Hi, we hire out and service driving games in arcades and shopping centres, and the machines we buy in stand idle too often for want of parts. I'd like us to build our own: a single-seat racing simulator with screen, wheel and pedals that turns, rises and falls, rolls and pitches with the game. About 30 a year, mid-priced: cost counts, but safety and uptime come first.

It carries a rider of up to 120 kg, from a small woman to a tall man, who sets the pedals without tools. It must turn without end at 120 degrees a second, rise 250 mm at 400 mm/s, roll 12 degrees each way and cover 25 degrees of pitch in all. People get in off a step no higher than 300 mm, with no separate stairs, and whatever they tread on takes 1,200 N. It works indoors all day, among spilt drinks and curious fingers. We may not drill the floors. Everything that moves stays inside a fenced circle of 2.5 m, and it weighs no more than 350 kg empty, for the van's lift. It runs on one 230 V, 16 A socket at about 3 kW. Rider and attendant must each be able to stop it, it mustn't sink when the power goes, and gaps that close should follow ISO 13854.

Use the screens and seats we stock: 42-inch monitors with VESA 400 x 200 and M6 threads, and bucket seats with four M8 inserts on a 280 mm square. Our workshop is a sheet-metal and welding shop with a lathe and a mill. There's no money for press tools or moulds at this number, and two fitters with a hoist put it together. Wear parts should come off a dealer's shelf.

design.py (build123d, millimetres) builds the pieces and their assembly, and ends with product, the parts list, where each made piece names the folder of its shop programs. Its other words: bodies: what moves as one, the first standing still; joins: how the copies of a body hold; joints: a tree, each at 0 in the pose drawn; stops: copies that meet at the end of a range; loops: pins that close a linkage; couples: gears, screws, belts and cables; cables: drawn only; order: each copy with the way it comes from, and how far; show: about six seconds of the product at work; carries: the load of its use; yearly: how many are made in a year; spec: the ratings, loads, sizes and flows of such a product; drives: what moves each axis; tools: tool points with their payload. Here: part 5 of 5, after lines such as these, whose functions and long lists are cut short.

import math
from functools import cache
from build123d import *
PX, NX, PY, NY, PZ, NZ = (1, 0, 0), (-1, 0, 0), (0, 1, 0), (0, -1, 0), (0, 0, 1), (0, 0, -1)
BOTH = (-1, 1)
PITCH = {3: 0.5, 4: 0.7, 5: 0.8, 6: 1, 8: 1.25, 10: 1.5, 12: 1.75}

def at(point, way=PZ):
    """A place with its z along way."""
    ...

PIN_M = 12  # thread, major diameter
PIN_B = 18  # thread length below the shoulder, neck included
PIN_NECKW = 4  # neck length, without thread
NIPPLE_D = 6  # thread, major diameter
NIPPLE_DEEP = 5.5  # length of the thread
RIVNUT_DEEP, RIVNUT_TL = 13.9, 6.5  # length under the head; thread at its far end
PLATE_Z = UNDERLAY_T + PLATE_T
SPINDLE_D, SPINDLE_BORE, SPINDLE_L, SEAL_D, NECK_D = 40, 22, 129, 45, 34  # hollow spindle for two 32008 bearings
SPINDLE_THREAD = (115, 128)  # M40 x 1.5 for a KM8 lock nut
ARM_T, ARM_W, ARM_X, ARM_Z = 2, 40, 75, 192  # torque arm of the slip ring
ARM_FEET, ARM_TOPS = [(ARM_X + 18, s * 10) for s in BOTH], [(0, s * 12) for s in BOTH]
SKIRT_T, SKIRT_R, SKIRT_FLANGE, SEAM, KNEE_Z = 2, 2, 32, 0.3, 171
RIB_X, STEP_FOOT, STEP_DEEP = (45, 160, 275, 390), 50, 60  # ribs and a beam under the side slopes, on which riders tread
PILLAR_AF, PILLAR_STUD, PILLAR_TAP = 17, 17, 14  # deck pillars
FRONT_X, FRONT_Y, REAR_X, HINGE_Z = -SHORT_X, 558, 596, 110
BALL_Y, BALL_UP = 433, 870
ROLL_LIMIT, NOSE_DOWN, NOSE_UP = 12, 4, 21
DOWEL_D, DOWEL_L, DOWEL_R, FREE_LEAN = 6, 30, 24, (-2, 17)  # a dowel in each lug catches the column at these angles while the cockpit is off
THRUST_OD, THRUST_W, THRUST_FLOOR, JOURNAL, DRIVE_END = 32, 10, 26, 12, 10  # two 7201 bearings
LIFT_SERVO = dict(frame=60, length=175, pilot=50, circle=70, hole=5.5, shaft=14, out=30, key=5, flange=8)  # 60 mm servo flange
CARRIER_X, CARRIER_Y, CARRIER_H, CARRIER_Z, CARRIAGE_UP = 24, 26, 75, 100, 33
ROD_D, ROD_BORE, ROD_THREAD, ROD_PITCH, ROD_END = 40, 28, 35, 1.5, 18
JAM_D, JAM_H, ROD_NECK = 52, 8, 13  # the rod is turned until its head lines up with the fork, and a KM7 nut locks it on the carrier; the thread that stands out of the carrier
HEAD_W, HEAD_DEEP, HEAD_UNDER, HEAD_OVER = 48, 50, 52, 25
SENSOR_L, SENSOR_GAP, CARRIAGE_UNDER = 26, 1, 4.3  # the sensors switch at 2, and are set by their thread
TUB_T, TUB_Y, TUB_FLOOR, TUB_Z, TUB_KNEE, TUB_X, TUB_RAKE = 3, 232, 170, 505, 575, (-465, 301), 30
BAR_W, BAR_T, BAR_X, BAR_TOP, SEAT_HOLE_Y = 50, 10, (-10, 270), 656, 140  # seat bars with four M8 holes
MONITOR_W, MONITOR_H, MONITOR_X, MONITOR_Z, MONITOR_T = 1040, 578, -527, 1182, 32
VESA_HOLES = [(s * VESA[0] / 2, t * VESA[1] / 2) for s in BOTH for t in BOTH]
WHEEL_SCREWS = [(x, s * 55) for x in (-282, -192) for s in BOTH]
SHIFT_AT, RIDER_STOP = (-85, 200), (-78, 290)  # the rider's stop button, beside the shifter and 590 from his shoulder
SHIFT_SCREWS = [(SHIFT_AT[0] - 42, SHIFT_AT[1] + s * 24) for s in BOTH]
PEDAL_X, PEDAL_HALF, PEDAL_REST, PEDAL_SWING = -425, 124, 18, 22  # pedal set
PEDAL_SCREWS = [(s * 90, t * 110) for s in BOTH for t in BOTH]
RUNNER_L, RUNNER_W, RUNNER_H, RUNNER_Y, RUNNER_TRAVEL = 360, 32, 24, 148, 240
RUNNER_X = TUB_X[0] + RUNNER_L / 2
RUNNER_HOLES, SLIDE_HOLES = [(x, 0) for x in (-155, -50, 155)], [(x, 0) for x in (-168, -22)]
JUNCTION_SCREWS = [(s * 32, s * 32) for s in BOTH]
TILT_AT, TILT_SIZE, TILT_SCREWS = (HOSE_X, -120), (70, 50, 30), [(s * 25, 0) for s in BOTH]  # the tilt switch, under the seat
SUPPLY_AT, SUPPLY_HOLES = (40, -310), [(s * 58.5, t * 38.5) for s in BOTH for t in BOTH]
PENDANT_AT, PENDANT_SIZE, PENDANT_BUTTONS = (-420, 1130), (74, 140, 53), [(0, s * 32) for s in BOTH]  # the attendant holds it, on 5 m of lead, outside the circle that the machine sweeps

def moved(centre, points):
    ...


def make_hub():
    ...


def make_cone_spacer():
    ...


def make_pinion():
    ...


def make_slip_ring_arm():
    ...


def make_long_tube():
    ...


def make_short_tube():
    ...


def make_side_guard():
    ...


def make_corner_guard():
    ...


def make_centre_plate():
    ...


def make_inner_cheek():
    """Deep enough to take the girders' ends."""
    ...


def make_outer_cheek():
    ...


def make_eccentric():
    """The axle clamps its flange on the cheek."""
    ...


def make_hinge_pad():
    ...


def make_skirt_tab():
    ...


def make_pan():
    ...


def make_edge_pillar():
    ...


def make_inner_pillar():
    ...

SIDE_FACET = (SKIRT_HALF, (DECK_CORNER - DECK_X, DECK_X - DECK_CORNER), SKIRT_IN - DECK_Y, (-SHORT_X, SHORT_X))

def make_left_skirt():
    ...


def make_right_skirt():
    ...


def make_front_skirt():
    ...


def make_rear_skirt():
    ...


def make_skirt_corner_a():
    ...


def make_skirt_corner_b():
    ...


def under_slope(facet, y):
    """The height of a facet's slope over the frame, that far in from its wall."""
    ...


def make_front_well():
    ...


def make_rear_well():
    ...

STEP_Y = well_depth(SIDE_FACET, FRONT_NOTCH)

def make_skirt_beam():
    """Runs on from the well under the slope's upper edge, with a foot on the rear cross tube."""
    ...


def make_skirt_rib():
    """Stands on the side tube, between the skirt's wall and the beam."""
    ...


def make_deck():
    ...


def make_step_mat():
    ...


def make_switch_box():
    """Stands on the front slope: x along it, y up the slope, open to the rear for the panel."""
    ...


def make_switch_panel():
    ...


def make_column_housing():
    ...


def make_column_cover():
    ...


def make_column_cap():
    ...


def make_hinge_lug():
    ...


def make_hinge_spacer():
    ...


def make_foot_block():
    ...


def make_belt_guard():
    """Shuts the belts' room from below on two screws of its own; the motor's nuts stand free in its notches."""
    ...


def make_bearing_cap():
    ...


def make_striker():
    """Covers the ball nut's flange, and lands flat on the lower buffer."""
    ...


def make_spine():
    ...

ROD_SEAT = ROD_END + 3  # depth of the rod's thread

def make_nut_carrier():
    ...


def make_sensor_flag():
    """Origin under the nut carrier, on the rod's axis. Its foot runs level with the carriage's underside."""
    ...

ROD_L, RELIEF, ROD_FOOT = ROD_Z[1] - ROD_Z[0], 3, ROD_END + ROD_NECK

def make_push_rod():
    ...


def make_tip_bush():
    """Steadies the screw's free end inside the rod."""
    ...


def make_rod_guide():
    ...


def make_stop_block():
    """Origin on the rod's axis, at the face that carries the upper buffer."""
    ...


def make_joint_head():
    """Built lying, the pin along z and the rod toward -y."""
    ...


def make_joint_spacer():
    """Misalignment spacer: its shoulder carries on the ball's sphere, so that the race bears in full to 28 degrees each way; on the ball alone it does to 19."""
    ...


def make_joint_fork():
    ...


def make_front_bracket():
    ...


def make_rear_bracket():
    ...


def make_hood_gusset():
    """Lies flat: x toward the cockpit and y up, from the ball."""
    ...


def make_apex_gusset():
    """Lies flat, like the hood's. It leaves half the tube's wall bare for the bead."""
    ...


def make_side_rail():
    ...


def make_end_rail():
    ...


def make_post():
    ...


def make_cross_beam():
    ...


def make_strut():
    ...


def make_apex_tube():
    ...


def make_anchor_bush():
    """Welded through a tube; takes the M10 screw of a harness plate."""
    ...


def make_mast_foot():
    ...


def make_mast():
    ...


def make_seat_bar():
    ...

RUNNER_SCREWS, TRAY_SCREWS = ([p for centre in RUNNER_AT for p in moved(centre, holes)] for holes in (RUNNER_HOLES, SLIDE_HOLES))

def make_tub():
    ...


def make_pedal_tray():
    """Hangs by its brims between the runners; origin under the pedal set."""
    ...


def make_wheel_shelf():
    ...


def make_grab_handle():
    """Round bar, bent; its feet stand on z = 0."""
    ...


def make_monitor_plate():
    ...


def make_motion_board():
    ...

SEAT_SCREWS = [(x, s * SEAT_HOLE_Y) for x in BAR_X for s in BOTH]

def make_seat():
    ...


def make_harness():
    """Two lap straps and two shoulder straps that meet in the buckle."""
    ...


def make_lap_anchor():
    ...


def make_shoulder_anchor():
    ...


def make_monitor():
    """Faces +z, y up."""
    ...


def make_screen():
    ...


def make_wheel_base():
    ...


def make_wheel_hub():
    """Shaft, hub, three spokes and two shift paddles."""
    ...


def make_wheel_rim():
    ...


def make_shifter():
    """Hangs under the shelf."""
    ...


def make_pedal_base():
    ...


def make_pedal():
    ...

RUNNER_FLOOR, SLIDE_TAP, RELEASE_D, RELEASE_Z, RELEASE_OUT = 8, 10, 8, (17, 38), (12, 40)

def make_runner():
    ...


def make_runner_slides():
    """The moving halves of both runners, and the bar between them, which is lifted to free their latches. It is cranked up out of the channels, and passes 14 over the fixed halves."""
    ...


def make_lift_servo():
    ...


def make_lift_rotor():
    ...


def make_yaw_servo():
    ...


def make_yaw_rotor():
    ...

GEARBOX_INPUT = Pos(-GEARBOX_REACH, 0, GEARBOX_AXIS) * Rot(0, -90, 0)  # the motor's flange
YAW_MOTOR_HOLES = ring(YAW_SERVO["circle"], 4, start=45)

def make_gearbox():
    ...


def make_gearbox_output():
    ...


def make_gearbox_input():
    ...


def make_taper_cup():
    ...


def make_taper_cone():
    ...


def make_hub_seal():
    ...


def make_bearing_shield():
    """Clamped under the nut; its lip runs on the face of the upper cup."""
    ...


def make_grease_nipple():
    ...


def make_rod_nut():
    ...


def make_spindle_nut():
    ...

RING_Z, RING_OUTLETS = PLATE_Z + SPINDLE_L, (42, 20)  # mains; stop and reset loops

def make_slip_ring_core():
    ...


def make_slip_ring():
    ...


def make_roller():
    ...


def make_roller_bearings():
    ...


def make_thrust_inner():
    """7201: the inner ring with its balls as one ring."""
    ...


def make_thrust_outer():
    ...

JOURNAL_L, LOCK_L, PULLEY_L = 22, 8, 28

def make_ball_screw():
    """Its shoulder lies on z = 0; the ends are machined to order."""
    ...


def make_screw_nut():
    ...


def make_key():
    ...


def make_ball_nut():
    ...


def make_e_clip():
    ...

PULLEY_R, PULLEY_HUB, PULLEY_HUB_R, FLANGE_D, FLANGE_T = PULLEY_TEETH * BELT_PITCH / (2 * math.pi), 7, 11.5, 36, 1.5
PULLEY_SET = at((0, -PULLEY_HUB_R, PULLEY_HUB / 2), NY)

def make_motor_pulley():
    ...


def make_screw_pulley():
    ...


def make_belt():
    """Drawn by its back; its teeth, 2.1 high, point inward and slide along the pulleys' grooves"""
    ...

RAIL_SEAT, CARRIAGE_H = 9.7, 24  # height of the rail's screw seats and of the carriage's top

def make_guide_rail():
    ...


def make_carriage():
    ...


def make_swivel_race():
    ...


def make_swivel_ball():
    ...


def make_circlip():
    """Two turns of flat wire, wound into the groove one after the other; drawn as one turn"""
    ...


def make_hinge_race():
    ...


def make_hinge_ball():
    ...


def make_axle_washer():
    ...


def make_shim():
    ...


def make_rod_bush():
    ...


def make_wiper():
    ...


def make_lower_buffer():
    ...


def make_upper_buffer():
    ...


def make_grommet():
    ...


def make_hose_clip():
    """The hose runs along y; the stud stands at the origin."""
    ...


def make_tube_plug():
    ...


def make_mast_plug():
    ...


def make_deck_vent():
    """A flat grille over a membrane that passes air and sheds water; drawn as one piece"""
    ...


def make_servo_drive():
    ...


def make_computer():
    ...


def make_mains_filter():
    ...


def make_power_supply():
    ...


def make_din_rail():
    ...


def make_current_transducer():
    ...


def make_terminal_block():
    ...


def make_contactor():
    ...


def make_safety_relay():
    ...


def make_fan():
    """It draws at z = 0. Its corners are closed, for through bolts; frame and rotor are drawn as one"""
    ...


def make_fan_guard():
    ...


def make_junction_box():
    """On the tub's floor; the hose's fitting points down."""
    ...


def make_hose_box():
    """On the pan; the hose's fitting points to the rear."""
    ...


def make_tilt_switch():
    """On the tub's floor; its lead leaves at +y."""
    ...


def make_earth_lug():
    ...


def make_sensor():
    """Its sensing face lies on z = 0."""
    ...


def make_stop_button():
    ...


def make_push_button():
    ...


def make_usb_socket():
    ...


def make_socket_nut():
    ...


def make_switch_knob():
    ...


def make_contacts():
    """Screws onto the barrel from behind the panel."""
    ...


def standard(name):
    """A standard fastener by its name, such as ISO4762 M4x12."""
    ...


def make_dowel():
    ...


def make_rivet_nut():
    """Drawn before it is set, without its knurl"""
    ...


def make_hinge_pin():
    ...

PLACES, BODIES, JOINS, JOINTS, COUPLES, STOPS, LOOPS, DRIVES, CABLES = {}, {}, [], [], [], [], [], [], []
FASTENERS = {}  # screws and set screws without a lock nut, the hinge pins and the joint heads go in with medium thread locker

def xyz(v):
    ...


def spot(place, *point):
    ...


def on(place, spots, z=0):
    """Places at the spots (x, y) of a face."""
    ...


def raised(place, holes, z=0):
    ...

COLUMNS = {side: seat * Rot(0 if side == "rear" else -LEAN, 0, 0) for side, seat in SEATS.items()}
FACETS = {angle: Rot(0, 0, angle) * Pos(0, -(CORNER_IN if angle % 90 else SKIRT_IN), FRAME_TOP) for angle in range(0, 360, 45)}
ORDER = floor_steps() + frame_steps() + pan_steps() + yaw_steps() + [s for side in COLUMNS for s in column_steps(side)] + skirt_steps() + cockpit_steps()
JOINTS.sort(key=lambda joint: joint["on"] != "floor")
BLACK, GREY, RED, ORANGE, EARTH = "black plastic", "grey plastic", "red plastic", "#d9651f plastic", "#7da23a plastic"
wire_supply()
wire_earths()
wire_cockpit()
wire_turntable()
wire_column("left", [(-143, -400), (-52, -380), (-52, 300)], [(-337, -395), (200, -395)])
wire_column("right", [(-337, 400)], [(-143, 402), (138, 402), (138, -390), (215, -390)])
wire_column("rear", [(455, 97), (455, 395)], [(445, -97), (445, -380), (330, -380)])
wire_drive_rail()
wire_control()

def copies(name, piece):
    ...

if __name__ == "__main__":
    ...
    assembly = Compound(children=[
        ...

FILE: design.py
        *copies("Long tube", make_long_tube()),  # Long tube
        *copies("Short tube", make_short_tube()),  # Short tube
        PLACES["Centre plate"][0] * make_centre_plate(),  # Centre plate-1
        *copies("Inner cheek", make_inner_cheek()),  # Inner cheek
        *copies("Outer cheek", make_outer_cheek()),  # Outer cheek
        *copies("Hinge pad", make_hinge_pad()),  # Hinge pad
        *copies("Skirt tab", make_skirt_tab()),  # Skirt tab
        *copies("Side guard", make_side_guard()),  # Side guard
        *copies("Corner guard", make_corner_guard()),  # Corner guard
        *copies("Rivet nut", make_rivet_nut()),  # Rivet nut
        *copies("Roller", make_roller()),  # Roller
        *copies("Roller bearings", make_roller_bearings()),  # Roller bearings
        *copies("Axle washer", make_axle_washer()),  # Axle washer
        *copies("Eccentric", make_eccentric()),  # Eccentric
        PLACES["Hub"][0] * make_hub(),  # Hub-1
        PLACES["Hub seal"][0] * make_hub_seal(),  # Hub seal-1
        *copies("Taper bearing cup", make_taper_cup()),  # Taper bearing cup
        *copies("Taper bearing cone", make_taper_cone()),  # Taper bearing cone
        PLACES["Cone spacer"][0] * make_cone_spacer(),  # Cone spacer-1
        PLACES["Spindle nut"][0] * make_spindle_nut(),  # Spindle nut-1
        PLACES["Bearing shield"][0] * make_bearing_shield(),  # Bearing shield-1
        PLACES["Grease nipple"][0] * make_grease_nipple(),  # Grease nipple-1
        PLACES["Pan"][0] * make_pan(),  # Pan-1
        *copies("Servo drive", make_servo_drive()),  # Servo drive
        PLACES["Motion board"][0] * make_motion_board(),  # Motion board-1
        PLACES["DIN rail"][0] * make_din_rail(),  # DIN rail-1
        PLACES["Computer"][0] * make_computer(),  # Computer-1
        PLACES["Mains filter"][0] * make_mains_filter(),  # Mains filter-1
        PLACES["Power supply"][0] * make_power_supply(),  # Power supply-1
        PLACES["Hose box"][0] * make_hose_box(),  # Hose box-1
        PLACES["Safety relay"][0] * make_safety_relay(),  # Safety relay-1
        *copies("Contactor", make_contactor()),  # Contactor
        PLACES["Terminal block"][0] * make_terminal_block(),  # Terminal block-1
        PLACES["Current transducer"][0] * make_current_transducer(),  # Current transducer-1
        *copies("Earth lug", make_earth_lug()),  # Earth lug
        *copies("Edge pillar", make_edge_pillar()),  # Edge pillar
        *copies("Inner pillar", make_inner_pillar()),  # Inner pillar
        PLACES["Gearbox output"][0] * make_gearbox_output(),  # Gearbox output-1
        PLACES["Gearbox input"][0] * make_gearbox_input(),  # Gearbox input-1
        PLACES["Pinion"][0] * make_pinion(),  # Pinion-1
        PLACES["Yaw servo"][0] * make_yaw_servo(),  # Yaw servo-1
        PLACES["Yaw rotor"][0] * make_yaw_rotor(),  # Yaw rotor-1
        PLACES["Gearbox"][0] * make_gearbox(),  # Gearbox-1
        *copies("Sensor", make_sensor()),  # Sensor
        PLACES["Slip ring"][0] * make_slip_ring(),  # Slip ring-1
        PLACES["Slip ring core"][0] * make_slip_ring_core(),  # Slip ring core-1
        PLACES["Slip ring arm"][0] * make_slip_ring_arm(),  # Slip ring arm-1
        *copies("Foot block", make_foot_block()),  # Foot block
        *copies("Thrust bearing outer", make_thrust_outer()),  # Thrust bearing outer
        *copies("Thrust bearing inner", make_thrust_inner()),  # Thrust bearing inner
        *copies("Bearing cap", make_bearing_cap()),  # Bearing cap
        *copies("Lower buffer", make_lower_buffer()),  # Lower buffer
        *copies("Ball screw", make_ball_screw()),  # Ball screw
        *copies("Ball nut", make_ball_nut()),  # Ball nut
        *copies("Nut carrier", make_nut_carrier()),  # Nut carrier
        *copies("Sensor flag", make_sensor_flag()),  # Sensor flag
        *copies("Striker", make_striker()),  # Striker
        *copies("Rod nut", make_rod_nut()),  # Rod nut
        *copies("Tip bush", make_tip_bush()),  # Tip bush
        *copies("E-clip", make_e_clip()),  # E-clip
        *copies("Shim", make_shim()),  # Shim
        *copies("Screw nut", make_screw_nut()),  # Screw nut
        *copies("Key", make_key()),  # Key
        *copies("Carriage", make_carriage()),  # Carriage
        *copies("Spine", make_spine()),  # Spine
        *copies("Guide rail", make_guide_rail()),  # Guide rail
        *copies("Stop block", make_stop_block()),  # Stop block
        *copies("Upper buffer", make_upper_buffer()),  # Upper buffer
        *copies("Rod guide", make_rod_guide()),  # Rod guide
        *copies("Rod bush", make_rod_bush()),  # Rod bush
        *copies("Wiper", make_wiper()),  # Wiper
        *copies("Push rod", make_push_rod()),  # Push rod
        *copies("Lift servo", make_lift_servo()),  # Lift servo
        *copies("Lift rotor", make_lift_rotor()),  # Lift rotor
        *copies("Motor pulley", make_motor_pulley()),  # Motor pulley
        *copies("Screw pulley", make_screw_pulley()),  # Screw pulley
        *copies("Belt", make_belt()),  # Belt
        *copies("Belt guard", make_belt_guard()),  # Belt guard
        *copies("Column housing", make_column_housing()),  # Column housing
        *copies("Grommet", make_grommet()),  # Grommet
        *copies("Column cover", make_column_cover()),  # Column cover
        *copies("Column cap", make_column_cap()),  # Column cap
        *copies("Joint head", make_joint_head()),  # Joint head
        *copies("Swivel race", make_swivel_race()),  # Swivel race

        *copies("Swivel ball", make_swivel_ball()),  # Swivel ball
        *copies("Circlip", make_circlip()),  # Circlip
        *copies("Joint spacer", make_joint_spacer()),  # Joint spacer
        *copies("Hinge spacer", make_hinge_spacer()),  # Hinge spacer
        *copies("Hinge lug", make_hinge_lug()),  # Hinge lug
        *copies("Hinge race", make_hinge_race()),  # Hinge race
        *copies("Hinge ball", make_hinge_ball()),  # Hinge ball
        *copies("Hinge pin", make_hinge_pin()),  # Hinge pin
        *copies("Dowel", make_dowel()),  # Dowel
        PLACES["Hose clip"][0] * make_hose_clip(),  # Hose clip-1
        PLACES["Left skirt"][0] * make_left_skirt(),  # Left skirt-1
        PLACES["Right skirt"][0] * make_right_skirt(),  # Right skirt-1
        PLACES["Rear skirt"][0] * make_rear_skirt(),  # Rear skirt-1
        *copies("Skirt corner A", make_skirt_corner_a()),  # Skirt corner A
        *copies("Skirt corner B", make_skirt_corner_b()),  # Skirt corner B
        PLACES["Front skirt"][0] * make_front_skirt(),  # Front skirt-1
        *copies("Front well", make_front_well()),  # Front well
        PLACES["Rear well"][0] * make_rear_well(),  # Rear well-1
        *copies("Skirt beam", make_skirt_beam()),  # Skirt beam
        *copies("Skirt rib", make_skirt_rib()),  # Skirt rib
        *copies("Fan", make_fan()),  # Fan
        *copies("Fan guard", make_fan_guard()),  # Fan guard
        PLACES["Switch box"][0] * make_switch_box(),  # Switch box-1
        PLACES["Switch panel"][0] * make_switch_panel(),  # Switch panel-1
        PLACES["Switch knob"][0] * make_switch_knob(),  # Switch knob-1
        *copies("Stop button", make_stop_button()),  # Stop button
        PLACES["Switch contacts"][0] * make_contacts(),  # Switch contacts-1
        *copies("Stop contacts", make_contacts()),  # Stop contacts
        PLACES["Breaker button"][0] * make_push_button(),  # Breaker button-1
        PLACES["Breaker"][0] * make_contacts(),  # Breaker-1
        PLACES["PC button"][0] * make_push_button(),  # PC button-1
        PLACES["PC contacts"][0] * make_contacts(),  # PC contacts-1
        PLACES["USB socket"][0] * make_usb_socket(),  # USB socket-1
        PLACES["Socket nut"][0] * make_socket_nut(),  # Socket nut-1
        PLACES["Deck"][0] * make_deck(),  # Deck-1
        PLACES["Step mat"][0] * make_step_mat(),  # Step mat-1
        *copies("Deck vent", make_deck_vent()),  # Deck vent
        *copies("Side rail", make_side_rail()),  # Side rail
        PLACES["End rail"][0] * make_end_rail(),  # End rail-1
        *copies("Seat bar", make_seat_bar()),  # Seat bar
        PLACES["Tub"][0] * make_tub(),  # Tub-1
        *copies("Post", make_post()),  # Post
        PLACES["Cross beam"][0] * make_cross_beam(),  # Cross beam-1
        PLACES["Wheel shelf"][0] * make_wheel_shelf(),  # Wheel shelf-1
        PLACES["Grab handle"][0] * make_grab_handle(),  # Grab handle-1
        *copies("Strut", make_strut()),  # Strut
        PLACES["Apex tube"][0] * make_apex_tube(),  # Apex tube-1
        *copies("Front bracket", make_front_bracket()),  # Front bracket
        PLACES["Rear bracket"][0] * make_rear_bracket(),  # Rear bracket-1
        *copies("Hood gusset", make_hood_gusset()),  # Hood gusset
        *copies("Apex gusset", make_apex_gusset()),  # Apex gusset
        PLACES["Mast foot"][0] * make_mast_foot(),  # Mast foot-1
        PLACES["Mast"][0] * make_mast(),  # Mast-1
        PLACES["Monitor plate"][0] * make_monitor_plate(),  # Monitor plate-1
        *copies("Anchor bush", make_anchor_bush()),  # Anchor bush
        *copies("Tube plug", make_tube_plug()),  # Tube plug
        PLACES["Mast plug"][0] * make_mast_plug(),  # Mast plug-1
        *copies("Lap anchor", make_lap_anchor()),  # Lap anchor
        PLACES["Shoulder anchor"][0] * make_shoulder_anchor(),  # Shoulder anchor-1
        *copies("Joint fork", make_joint_fork()),  # Joint fork
        *copies("Runner", make_runner()),  # Runner
        PLACES["Runner slides"][0] * make_runner_slides(),  # Runner slides-1
        PLACES["Pedal tray"][0] * make_pedal_tray(),  # Pedal tray-1
        PLACES["Pedal set"][0] * make_pedal_base(),  # Pedal set-1
        *copies("Pedal", make_pedal()),  # Pedal
        PLACES["Junction box"][0] * make_junction_box(),  # Junction box-1
        PLACES["Tilt switch"][0] * make_tilt_switch(),  # Tilt switch-1
        PLACES["Seat"][0] * make_seat(),  # Seat-1
        PLACES["Harness"][0] * make_harness(),  # Harness-1
        PLACES["Wheel base"][0] * make_wheel_base(),  # Wheel base-1
        PLACES["Wheel hub"][0] * make_wheel_hub(),  # Wheel hub-1
        PLACES["Wheel rim"][0] * make_wheel_rim(),  # Wheel rim-1
        PLACES["Shifter"][0] * make_shifter(),  # Shifter-1
        PLACES["Monitor"][0] * make_monitor(),  # Monitor-1
        PLACES["Screen"][0] * make_screen(),  # Screen-1
        *copies("Button screw M3x4", standard("ISO7380 M3x4")),  # Button screw M3x4
        *copies("Button screw M3x6", standard("ISO7380 M3x6")),  # Button screw M3x6
        *copies("Button screw M4x8", standard("ISO7380 M4x8")),  # Button screw M4x8
        *copies("Button screw M4x10", standard("ISO7380 M4x10")),  # Button screw M4x10
        *copies("Button screw M5x8", standard("ISO7380 M5x8")),  # Button screw M5x8
        *copies("Button screw M5x12", standard("ISO7380 M5x12")),  # Button screw M5x12
        *copies("Button screw M6x10", standard("ISO7380 M6x10")),  # Button screw M6x10
        *copies("Button screw M6x12", standard("ISO7380 M6x12")),  # Button screw M6x12
        *copies("Button screw M6x16", standard("ISO7380 M6x16")),  # Button screw M6x16
        *copies("Button screw M8x20", standard("ISO7380 M8x20")),  # Button screw M8x20
        *copies("Button screw M10x25", standard("ISO7380 M10x25")),  # Button screw M10x25
        *copies("Cap screw M4x12", standard("ISO4762 M4x12")),  # Cap screw M4x12
        *copies("Cap screw M4x20", standard("ISO4762 M4x20")),  # Cap screw M4x20
        *copies("Cap screw M5x55", standard("ISO4762 M5x55")),  # Cap screw M5x55
        *copies("Cap screw M5x60", standard("ISO4762 M5x60")),  # Cap screw M5x60
        *copies("Cap screw M6x20", standard("ISO4762 M6x20")),  # Cap screw M6x20
        *copies("Cap screw M8x20", standard("ISO4762 M8x20")),  # Cap screw M8x20
        *copies("Cap screw M8x25", standard("ISO4762 M8x25")),  # Cap screw M8x25
        *copies("Cap screw M12x90", standard("ISO4762 M12x90")),  # Cap screw M12x90
        *copies("Cap screw M12x100", standard("ISO4762 M12x100")),  # Cap screw M12x100
        *copies("Clinch nut M3", standard("CLINCH M3")),  # Clinch nut M3
        *copies("Clinch nut M4", standard("CLINCH M4")),  # Clinch nut M4
        *copies("Countersunk screw M4x8", standard("ISO10642 M4x8")),  # Countersunk screw M4x8
        *copies("Countersunk screw M5x16", standard("ISO10642 M5x16")),  # Countersunk screw M5x16
        *copies("Countersunk screw M5x25", standard("ISO10642 M5x25")),  # Countersunk screw M5x25
        *copies("Countersunk screw M6x25", standard("ISO10642 M6x25")),  # Countersunk screw M6x25
        *copies("Hexagon screw M4x10", standard("ISO4017 M4x10")),  # Hexagon screw M4x10
        *copies("Lock nut M4", standard("ISO10511 M4")),  # Lock nut M4
        *copies("Lock nut M5", standard("ISO10511 M5")),  # Lock nut M5
        *copies("Lock nut M12", standard("ISO10511 M12")),  # Lock nut M12
        *copies("Set screw M4x5", standard("ISO4026 M4x5")),  # Set screw M4x5
        *copies("Set screw M5x6", standard("ISO4026 M5x6")),  # Set screw M5x6
        *copies("Set screw M5x8", standard("ISO4026 M5x8")),  # Set screw M5x8
        *copies("Standoff M3x12", standard("STANDOFF M3x12")),  # Standoff M3x12
        *copies("Stud M4x35", standard("STUD M4x35")),  # Stud M4x35
        *copies("Stud M5x12", standard("STUD M5x12")),  # Stud M5x12
        *copies("Thin nut M8x1", standard("ISO4035 M8x1")),  # Thin nut M8x1
        *copies("Washer M5", standard("ISO7089 M5")),  # Washer M5
        *copies("Washer M8", standard("ISO7089 M8")),  # Washer M8
    ])

RED_PAINT, BLACK_PAINT, GREY_PAINT, BRIGHT, ZINC = "#e3211c paint", "#232323 paint", "#8e9091 paint", "aluminium", "zinc steel"
STEEL, SHEET_STEEL, ALLOY, SHEET_ALLOY = "mild steel S235", "steel DC01", "aluminium 6061-T6", "aluminium 5052-H32"
MADE = {
    (STEEL, GREY_PAINT): "Floor plate, Track, Cord duct",
    (STEEL, RED_PAINT): "Side tube, Corner tube, Side girder, Rear girder, Long tube, Short tube, Centre plate, Inner cheek, Outer cheek, Hinge pad, Skirt tab, Side guard, Corner guard",
    (STEEL, BLACK_PAINT): "Side rail, End rail, Seat bar, Post, Cross beam, Wheel shelf, Grab handle, Strut, Apex tube, Mast foot, Mast, Monitor plate, Anchor bush, Hood gusset, Apex gusset",
    ("structural steel S355", BLACK_PAINT): "Front bracket, Rear bracket",
    (STEEL, ZINC): "Bearing cap, Slip ring arm, Striker",
    (SHEET_STEEL, ZINC): "Sensor flag",
    ("free-cutting steel 11SMnPb30", ZINC): "Eccentric, Hinge spacer",
    (SHEET_STEEL, RED_PAINT): "Column housing, Column cover, Column cap",
    (SHEET_STEEL, BLACK_PAINT): "Left skirt, Right skirt, Front skirt, Rear skirt, Skirt corner A, Skirt corner B, Switch box, Switch panel, Tub, Front well, Rear well, Skirt beam, Skirt rib, Pedal tray",
    ("galvanised steel DX51D", ZINC): "Pan, Belt guard",
    ("steel C45", "steel"): "Spindle, Hub, Cone spacer, Yaw gear",
    ("alloy steel 42CrMo4", "steel"): "Pinion",  # bar quenched and tempered to 30 HRC; the teeth are hardened after hobbing
    ("hardened shaft steel", "steel"): "Push rod",  # hard-chromed hollow shaft, bought with both ends annealed
    ("stainless steel 303", "stainless steel"): "Joint spacer",
    (ALLOY, BRIGHT): "Edge pillar, Inner pillar, Hinge lug, Foot block, Spine, Nut carrier, Stop block, Rod guide, Joint head, Joint fork",
    (SHEET_ALLOY, BRIGHT): "Deck",
    ("acetal (POM)", "white plastic"): "Tip bush, Cord bush",
    ("PA12", "grey plastic"): "Cord clamp",
    ("rubber NBR", "black rubber"): "Underlay",
    ("rubber EPDM", "#a5262c rubber"): "Step mat",
    ("FR4", "green"): "Motion board",
}


def thread(d, start, end, male=False, pitch=None):
    return {"male": male, "d": d, "pitch": pitch or PITCH[d], "from": xyz(start), "to": xyz(end)}


def tapped_holes(d, places, depth):
    return [thread(d, spot(p), spot(p, 0, 0, -depth)) for p in places]


def underneath(d, spots, depth, z=0):
    return tapped_holes(d, [at((*p, z), NZ) for p in spots], depth)


def bought(name, finish, material, grams, threads=None, **more):
    return {"bought": name, "finish": finish, "material": material, "grams": grams, **({"threads": threads} if threads else {}), **more}


PLANNED = {
    "Spindle": [thread(SPINDLE_D, *[(0, 0, z - PLATE_Z) for z in SPINDLE_THREAD], True, 1.5)],
    "Push rod": [thread(ROD_THREAD, (0, 0, a), (0, 0, b), True, ROD_PITCH) for a, b in ((-RELIEF, -ROD_FOOT), (ROD_L + RELIEF, ROD_L + ROD_END))],
    "Nut carrier": [thread(ROD_THREAD, (0, 0, CARRIER_H), (0, 0, CARRIER_H - ROD_SEAT), pitch=ROD_PITCH)],
    "Joint head": [thread(ROD_THREAD, (0, -HEAD_UNDER, 0), (0, ROD_SEAT - HEAD_UNDER, 0), pitch=ROD_PITCH)],
    **{name: [thread(6, (0, 0, -3), (0, 0, -PILLAR_STUD), True)] for name in ("Edge pillar", "Inner pillar")},
}
LIFT_MOTOR, YAW_DRIVE = "AC servo motor 600 W 230 V, 60 flange, 1.9 Nm 3000 rpm, 24 V spring brake 2.2 Nm, absolute encoder", "AC servo motor 750 W 230 V, 80 flange, 2.4 Nm 3000 rpm, 24 V spring brake 2.5 Nm, absolute encoder"
REDUCER, BALL_SCREW, RAIL = "right-angle planetary gearbox 25:1, size 80", "ball screw 16 x 10 with flanged nut, ends machined", "profile rail 15 x 410 with flanged carriage"
TAPER, THRUST, SWIVEL = "taper roller bearing 32008, 40 x 68 x 19", "angular contact bearing 7201 2RS, 12 x 32 x 10", "spherical plain bearing GEH 17 C, PTFE lined, 17 x 35 x 20"
HINGE = "spherical plain bearing GE 16 C, PTFE lined, 16 x 30 x 14"
WHEEL_UNIT, ROLLER, SLIP_RING = "force feedback steering wheel 266, 24 V, USB", "polyamide wheel 80 x 35 with two ball bearings, hub 40, bore 12, 300 kg", "slip ring, 3 x 20 A 250 V and 6 x 2 A 24 V, earth ring bonded to its stem"
SCREEN, PEDALS = "monitor 42 inch, 230 V 150 W, VESA 400 x 200", "pedal set with three sprung pedals, USB"
STOP, MAIN_SWITCH = "emergency stop 22 mm, twist release, two NC contacts 24 V", "main switch 22 mm, two poles, 230 V 20 A"
HARNESS = "four-point harness, 50 mm webbing, with end plates for M10"
RUNNERS = "pair of ball-bearing seat runners 360, travel 240, latching every 10, with release bar"
PENDANT = "hand pendant 24 V with emergency stop (two NC contacts, twist release) and reset button"
BREAKER, PC_BUTTON, USB = "panel circuit breaker 22 mm, thermal-magnetic, 230 V 16 A, push to reset", "push button 22 mm, one NO contact 24 V", "panel socket 22 mm, USB A"
DARK = "#3a3a3a plastic"
BARREL = lambda male: [thread(22, (0, 0, 0), (0, 0, -13), male, 1)]
BOUGHT = {
    "Mains plug": bought("mains plug CEE 7/7, 230 V 16 A, with residual current breaker 30 mA", BLACK, "PVC", 170),
    "Pendant": bought(PENDANT, "#e0b400 plastic", "PC", 260, [thread(22, (*p, PENDANT_SIZE[2]), (*p, PENDANT_SIZE[2] - 13), pitch=1) for p in PENDANT_BUTTONS]),
    "Pendant stop": bought(PENDANT, RED, "PA6", 35, BARREL(True)), "Reset button": bought(PENDANT, "#2458b3 plastic", "PA6", 20, BARREL(True)),
    "Cord grip": bought("rubber cord grip with a slot for two cables, 22 x 20", "black rubber", "rubber NBR", 9), "Earth lug": bought("earth ring lug M5, 2.5 to 4 mm2, with locking teeth", "tin", "copper", 2),
    "Cord sleeve": bought("neoprene cable sleeve, bore 12, wall 0.7, 50 long", "black rubber", "rubber CR", 2),
    "Roller": bought(ROLLER, "white plastic", "PA6", 190), "Roller bearings": bought(ROLLER, "steel", "steel", 110),
    "Axle washer": bought("hardened washer DIN 6340, 13 x 35 x 5", "blackened steel", "steel C45", 32),
    "Taper bearing cup": bought(TAPER, "steel", "steel", 90), "Taper bearing cone": bought(TAPER, "steel", "steel", 180),
    "Hub seal": bought("shaft seal 45 x 68 x 7", "black rubber", "rubber NBR", 20),
    "Bearing shield": bought("Nilos ring 32008 XAV", ZINC, "steel", 7), "Grease nipple": bought("grease nipple M6, DIN 71412 A, straight", ZINC, "zinc steel", 3.1, [thread(NIPPLE_D, (0, 0, -NIPPLE_DEEP), (0, 0, 0), True)]),
    "Rod nut": bought("bearing nut KM7, M35 x 1.5", "steel", "steel", 53, [thread(ROD_THREAD, (0, 0, 0), (0, 0, JAM_H), pitch=ROD_PITCH)]),
    "Spindle nut": bought("self-locking bearing nut KM8, M40 x 1.5", "steel", "steel", 85, [thread(SPINDLE_D, (0, 0, 0), (0, 0, 9), pitch=1.5)]),
    "Slip ring": bought(SLIP_RING, BLACK, "aluminium", 180, tapped_holes(4, on(Pos(), ARM_TOPS, ARM_Z - RING_Z), 8)), "Slip ring core": bought(SLIP_RING, "brass", "brass", 140),
    "Gearbox": bought(REDUCER, "#30343a paint", "aluminium", 3300, tapped_holes(6, raised(GEARBOX_INPUT, YAW_MOTOR_HOLES), 15)),
    "Gearbox output": bought(REDUCER, "steel", "steel", 1000), "Gearbox input": bought(REDUCER, "steel", "steel", 200),
    "Yaw servo": bought(YAW_DRIVE, BLACK_PAINT, "aluminium", 2500), "Yaw rotor": bought(YAW_DRIVE, "steel", "steel", 900),
    "Lift servo": bought(LIFT_MOTOR, BLACK_PAINT, "aluminium", 1700), "Lift rotor": bought(LIFT_MOTOR, "steel", "steel", 550),
    "Ball screw": bought(BALL_SCREW, "steel", "steel", 780, [thread(JOURNAL, (0, 0, -JOURNAL_L + 1), (0, 0, -JOURNAL_L - LOCK_L), True, 1)]), "Ball nut": bought(BALL_SCREW, "steel", "steel", 220),
    "Screw nut": bought("self-locking bearing nut GUK M12 x 1, 21 x 7.6", "steel", "steel", 11, [thread(JOURNAL, (0, 0, 0), (0, 0, 7.6), pitch=1)]),
    "Rivet nut": bought("blind rivet nut M6, reduced head, sheet 0.5-3, steel", ZINC, "steel", 3.4, [thread(6, (0, 0, RIVNUT_TL - RIVNUT_DEEP), (0, 0, -RIVNUT_DEEP))]),
    "Fan guard": bought("wire finger guard 92", "chrome", "steel", 18),
    "Thrust bearing outer": bought(THRUST, "steel", "steel", 20), "Thrust bearing inner": bought(THRUST, "steel", "steel", 16),
    "Guide rail": bought(RAIL, "steel", "steel", 595), "Carriage": bought(RAIL, "steel", "steel", 170, tapped_holes(5, on(Pos(), [(s * 15, t * 19) for s in BOTH for t in BOTH], CARRIAGE_H), 8.9)),
    "Motor pulley": bought("timing pulley HTD 5M, 20 teeth, one flange, bore 14 with keyway", BRIGHT, "aluminium", 35, tapped_holes(4, [PULLEY_SET], PULLEY_HUB_R - LIFT_SERVO["shaft"] / 2)),
    "Screw pulley": bought("timing pulley HTD 5M, 20 teeth, one flange, bore 10 with keyway", BRIGHT, "aluminium", 40, tapped_holes(4, [PULLEY_SET], PULLEY_HUB_R - DRIVE_END / 2)),
    "Belt": bought("timing belt HTD 225-5M-9", "black rubber", "rubber CR", 8),
    "Shim": bought("support ring 12 x 18 x 2", "steel", "steel", 2), "E-clip": {"bought": "DIN6799 8"}, "Key": bought("feather key 3 x 3 x 20, round ends", "steel", "steel C45", 1.3),
    "Lower buffer": bought("polyurethane buffer ring 24 x 44 x 35, 90 Shore A", "#c98a2b plastic", "TPU", 45), "Upper buffer": bought("polyurethane buffer ring 42 x 52 x 15", "#c98a2b plastic", "TPU", 13),
    "Rod bush": bought("wrapped composite bush 40 x 44 x 30", "bronze", "steel", 59), "Wiper": bought("rod wiper 40 x 50 x 7", "black rubber", "rubber NBR", 8),
    "Hinge race": bought(HINGE, "steel", "steel", 20), "Hinge ball": bought(HINGE, "steel", "steel", 26),
    "Hinge pin": bought("shoulder screw 16 x 40, M12, ISO 7379, 12.9", ZINC, "alloy steel 12.9", 108, [thread(PIN_M, (0, 0, -PIN_NECKW), (0, 0, -PIN_B), True)]),
    "Swivel race": bought(SWIVEL, "steel", "steel", 35), "Swivel ball": bought(SWIVEL, "steel", "steel", 50),
    "Circlip": bought("spiral retaining ring without lugs for a bore of 35, two turns, groove 37 x 1.6", "blackened steel", "spring steel", 4, flexible=True),
    "Grommet": bought("rubber grommet for a hole of 20, bore 15", "black rubber", "rubber EPDM", 2), "Hose clip": bought("P-clip 22, nylon", BLACK, "PA6", 3),
    "Tube plug": bought("ribbed tube plug 40 x 40", BLACK, "LDPE", 9), "Mast plug": bought("ribbed tube plug 60 x 30", BLACK, "LDPE", 10),
    "Dowel": {"bought": f"ISO2338 {DOWEL_D}x{DOWEL_L}"}, "Deck vent": bought("round vent 104 for a hole of 92, with membrane, IP54", "#55585a plastic", "ABS", 45),
    "Sensor": bought("inductive proximity sensor M8 x 1, flush, 24 V PNP NC, 2 mm", "nickel", "brass", 9, [thread(8, (0, 0, 0), (0, 0, SENSOR_L - 2), True, 1)]),
    "Servo drive": bought("AC servo drive 750 W 230 V, 5 A, 15 A peak, with brake output, safe torque off, overtravel inputs, ready contact, RS-485 and braking resistor", DARK, "aluminium", 1100),
    "Computer": bought("compact PC 230 V 200 W", BLACK_PAINT, "steel", 2200), "Mains filter": bought("mains filter 250 V 16 A", "nickel", "steel", 450),
    "Power supply": bought("enclosed power supply 230 V to 24 V 6.5 A", BRIGHT, "aluminium", 480, underneath(3, SUPPLY_HOLES, 3)),
    "DIN rail": bought("DIN rail 35 x 7.5, 250 long", ZINC, "steel", 80), "Current transducer": bought("current transducer 230 V 50 A, output 0 to 10 V, supply 24 V", GREY, "PA6", 110),
    "Breaker button": bought(BREAKER, BLACK, "PA6", 20, BARREL(True)), "Breaker": bought(BREAKER, BLACK, "PA6", 70, BARREL(False)),
    "PC button": bought(PC_BUTTON, DARK, "PA6", 20, BARREL(True)), "PC contacts": bought(PC_BUTTON, BLACK, "PA6", 30, BARREL(False)),
    "USB socket": bought(USB, DARK, "PA6", 15, BARREL(True)), "Socket nut": bought(USB, BLACK, "PA6", 3, [thread(22, (0, 0, 0), (0, 0, -8), pitch=1)]),
    "Terminal block": bought("distribution terminal block, L, N and earth, 230 V 32 A", GREY, "PA6", 110), "Contactor": bought("contactor 230 V 32 A, coil 24 V, with mirror contact", DARK, "PA6", 330),
    "Safety relay": bought("safety relay 24 V, two channels, monitored reset, three contacts 6 A", "#e0b400 plastic", "PA6", 190), "Fan": bought("axial fan 92 x 92 x 25 with closed corners, 24 V 3 W, 87 m3/h", BLACK, "PBT-GF30", 85),
    "Hose box": bought("junction box 84 x 84 x 62 with hose fitting and sockets", DARK, "PC", 180, underneath(4, JUNCTION_SCREWS, 10)),
    "Junction box": bought("junction box 84 x 84 x 40 with hose fitting, glands, USB hub and 24 V adapter", BLACK, "PC", 260, underneath(4, JUNCTION_SCREWS, 10)),
    "Tilt switch": bought("safety tilt switch 24 V, two axes, gyro-compensated, two NC relay channels, with override input", "#e0b400 plastic", "PBT-GF30", 170, underneath(4, TILT_SCREWS, 10)),
    "Switch knob": bought(MAIN_SWITCH, DARK, "PA6", 30, BARREL(True)), "Switch contacts": bought(MAIN_SWITCH, BLACK, "PA6", 70, BARREL(False)),
    "Stop button": bought(STOP, RED, "PA6", 35, BARREL(True)), "Stop contacts": bought(STOP, BLACK, "PA6", 40, BARREL(False)),
    "Seat": bought("racing bucket seat, glass-fibre shell with black cloth, four M8 inserts", "#2b2b2b fabric", "glass-fibre laminate", 9000, underneath(8, SEAT_SCREWS, 18, BAR_TOP)),
    "Harness": bought(HARNESS, "#d8323c fabric", "fabric", 350),
    "Lap anchor": bought(HARNESS, BLACK_PAINT, "steel", 45), "Shoulder anchor": bought(HARNESS, ZINC, "steel", 170),
    "Monitor": bought(SCREEN, "#17181c plastic", "ABS", 8500, underneath(6, VESA_HOLES, 12, -MONITOR_T)),
    "Screen": bought(SCREEN, "#8fe3f5 plastic", "glass", 3000),
    "Wheel base": bought(WHEEL_UNIT, "#2c3440 plastic", "ABS", 1900, underneath(6, moved((-FRONT_X, 0), WHEEL_SCREWS), 12)),
    "Wheel hub": bought(WHEEL_UNIT, "#4a4d52 paint", "aluminium", 500), "Wheel rim": bought(WHEEL_UNIT, "#2b2e33 plastic", "ABS", 400),
    "Shifter": bought("gear shifter, USB", "#2b2b2b plastic", "ABS", 750, tapped_holes(6, on(Pos(), moved((-SHIFT_AT[0], -SHIFT_AT[1]), SHIFT_SCREWS)), 12)),
    "Pedal set": bought(PEDALS, BLACK, "ABS", 2400, underneath(6, PEDAL_SCREWS, 12)), "Pedal": bought(PEDALS, "stainless steel", "steel", 230),
    "Runner": bought(RUNNERS, BLACK_PAINT, "steel", 520, underneath(6, RUNNER_HOLES, RUNNER_FLOOR)),
    "Runner slides": bought(RUNNERS, BLACK_PAINT, "steel", 1090, tapped_holes(6, on(Pos(-RUNNER_X, 0, 0), TRAY_SCREWS, RUNNER_H), SLIDE_TAP)),
}
SCREW_FINISH = {"ISO7380 M5x8": "blackened steel", "ISO7380 M3x6": "blackened steel", "ISO7380 M10x25": ZINC}
LIFTS = [f"{side} lift" for side in COLUMNS]


def pose(heave, roll=0, pitch=0):
    """The three lifts for a roll to the left and a pitch nose up, as shares of the controller's limits."""
    angles = (roll * ROLL_LIMIT, pitch * (NOSE_UP if pitch > 0 else NOSE_DOWN))
    side, nose = (span / 2 * math.sin(math.radians(angle)) for span, angle in zip((2 * BALL_Y, REAR_X - FRONT_X), angles))
    return dict(zip(LIFTS, (round(heave + nose - side), round(heave + nose + side), round(heave - nose))))


product = {
    "name": "Four-axis racing motion simulator",
    "yearly": 30,
    "pieces": {
        **{name: {"folder": name.lower().replace(" ", "_"), "material": material, "finish": finish, **({"threads": PLANNED[name]} if name in PLANNED else {})}
           for (material, finish), names in MADE.items() for name in names.split(", ")},
        **BOUGHT,
        **{name: {"bought": size, **({"finish": SCREW_FINISH[size]} if size in SCREW_FINISH else {})} for name, size in FASTENERS.items()},
    },
    "bodies": BODIES,
    "joins": JOINS,
    "joints": JOINTS,
    "stops": STOPS,
    "loops": LOOPS,
    "couples": COUPLES,
    "drives": DRIVES,
    "tools": [{"on": "Seat-1", "at": [130, 0, 900], "payload_kg": 120}],
    "carries": [{"on": ["Seat-1"], "newtons": 1200}],
    # 230 V 16 A: plug with its 30 mA breaker, slip ring, main switch, panel breaker, filter, current transducer, terminal block; from there the PC (1 A), the 24 V supply and the monitor (through the hose).
    # 230 V drive rail: two contactors in series feed the four servo drives; each drive has one lead for its motor and 24 V brake, and one for its encoder.
    # The lifts raise cockpit and rider at full speed with 1.1 kW and the yaw takes 0.9 kW, 13 A with the rest. Peak torque is for jolts at low speed, and comes from the drives' capacitors:
    # the controller reads the transducer and lowers speed and torque limits, so that the whole machine draws 15 A at most over any second.
    # 24 V 6.5 A: the safety relay and contactor coils; the motion board, which feeds the two fans, the transducer, the six end sensors, the home sensor and the drives' inputs; the tilt switch, through the hose.
    # 24 V 1.3 A, safe: from the board through a contact of the safety relay and back; through each drive's control lead it is the only supply of its brake and of its safe-torque-off inputs.
    # 5 V 0.3 A: made on the motion board for its controller, which takes telemetry from the PC by USB and gives step and direction to the drives.
    # Feedback: the drives' four ready contacts lie in series, and one that opens takes the enable from all; absolute position, load and alarms are read, and limits are set, by RS-485.
    # Ends of travel: each end sensor goes to the controller, and also straight to an overtravel input of its own drive; a broken lead counts as the end.
    # Earth: from the terminal block to a stud on the pan, and from studs of their own to each foot block, the front skirt with its switch box, and the switch panel; through the hose and the junction box to a stud in the tub;
    # the slip ring's stem earths spindle and floor plate. Frame, deck and the other covers are bonded through their screws, whose threads and seats are masked.
    # Stop: the fence's gate switch in the pendant's lead (still to be added to the pieces and cables), the buttons on the attendant's pendant (through the slip ring), by the rider and on the switch box, and the tilt switch, lie in series in both channels of the safety relay. It drops the contactors and the safe 24 V,
    # which takes the torque and closes the brakes. Only the pendant's reset button, in series with the contactors' mirror contacts in their coil leads, starts it again.
    # After the tilt switch has tripped, a fitter feeds its override input from the junction box, and levels the cockpit at creep speed.
    # Cockpit: the hose carries mains, 24 V, video, USB and the stop loop to the junction box, which feeds monitor, wheel, shifter, pedals and tilt switch.
    "cables": CABLES,
    "order": ORDER,
    "show": [
        {"move": {**pose(150), "pedal reach": 160}, "seconds": 1},
        {"move": {**pose(150, pitch=0.8), "throttle": PEDAL_SWING}, "seconds": 0.8},
        {"move": {**pose(150, roll=0.9), "yaw": 50, "steering": 90}, "seconds": 1.1},
        {"move": {**pose(150, roll=-0.9), "yaw": -50, "steering": -90}, "seconds": 1.4},
        {"move": {**pose(150, pitch=-1), "yaw": 0, "steering": 0, "throttle": 0, "brake": PEDAL_SWING}, "seconds": 1},
        {"move": {**pose(0), "brake": 0, "pedal reach": 0}, "seconds": 1},
    ],
    "spec": {"grams": 325000, "volts": 230, "watts": 3000, "mates": [["Monitor plate-1", "VESA 400x200"]],  # the mass is an estimate
             "loads": [{"on": "Step mat-1", "newtons": 1200, "way": NZ}, {"on": "Left skirt-1", "newtons": 1200, "way": NZ, "at": spot(FACETS[0], sum(RIB_X[:2]) / 2, STEP_Y / 2, under_slope(SIDE_FACET, STEP_Y / 2) + SKIRT_T)},
                       {"on": "Tub-1", "newtons": 1200, "way": NZ, "at": [-120, 0, TUB_Z + TUB_T]}]},  # the rider, getting in
}
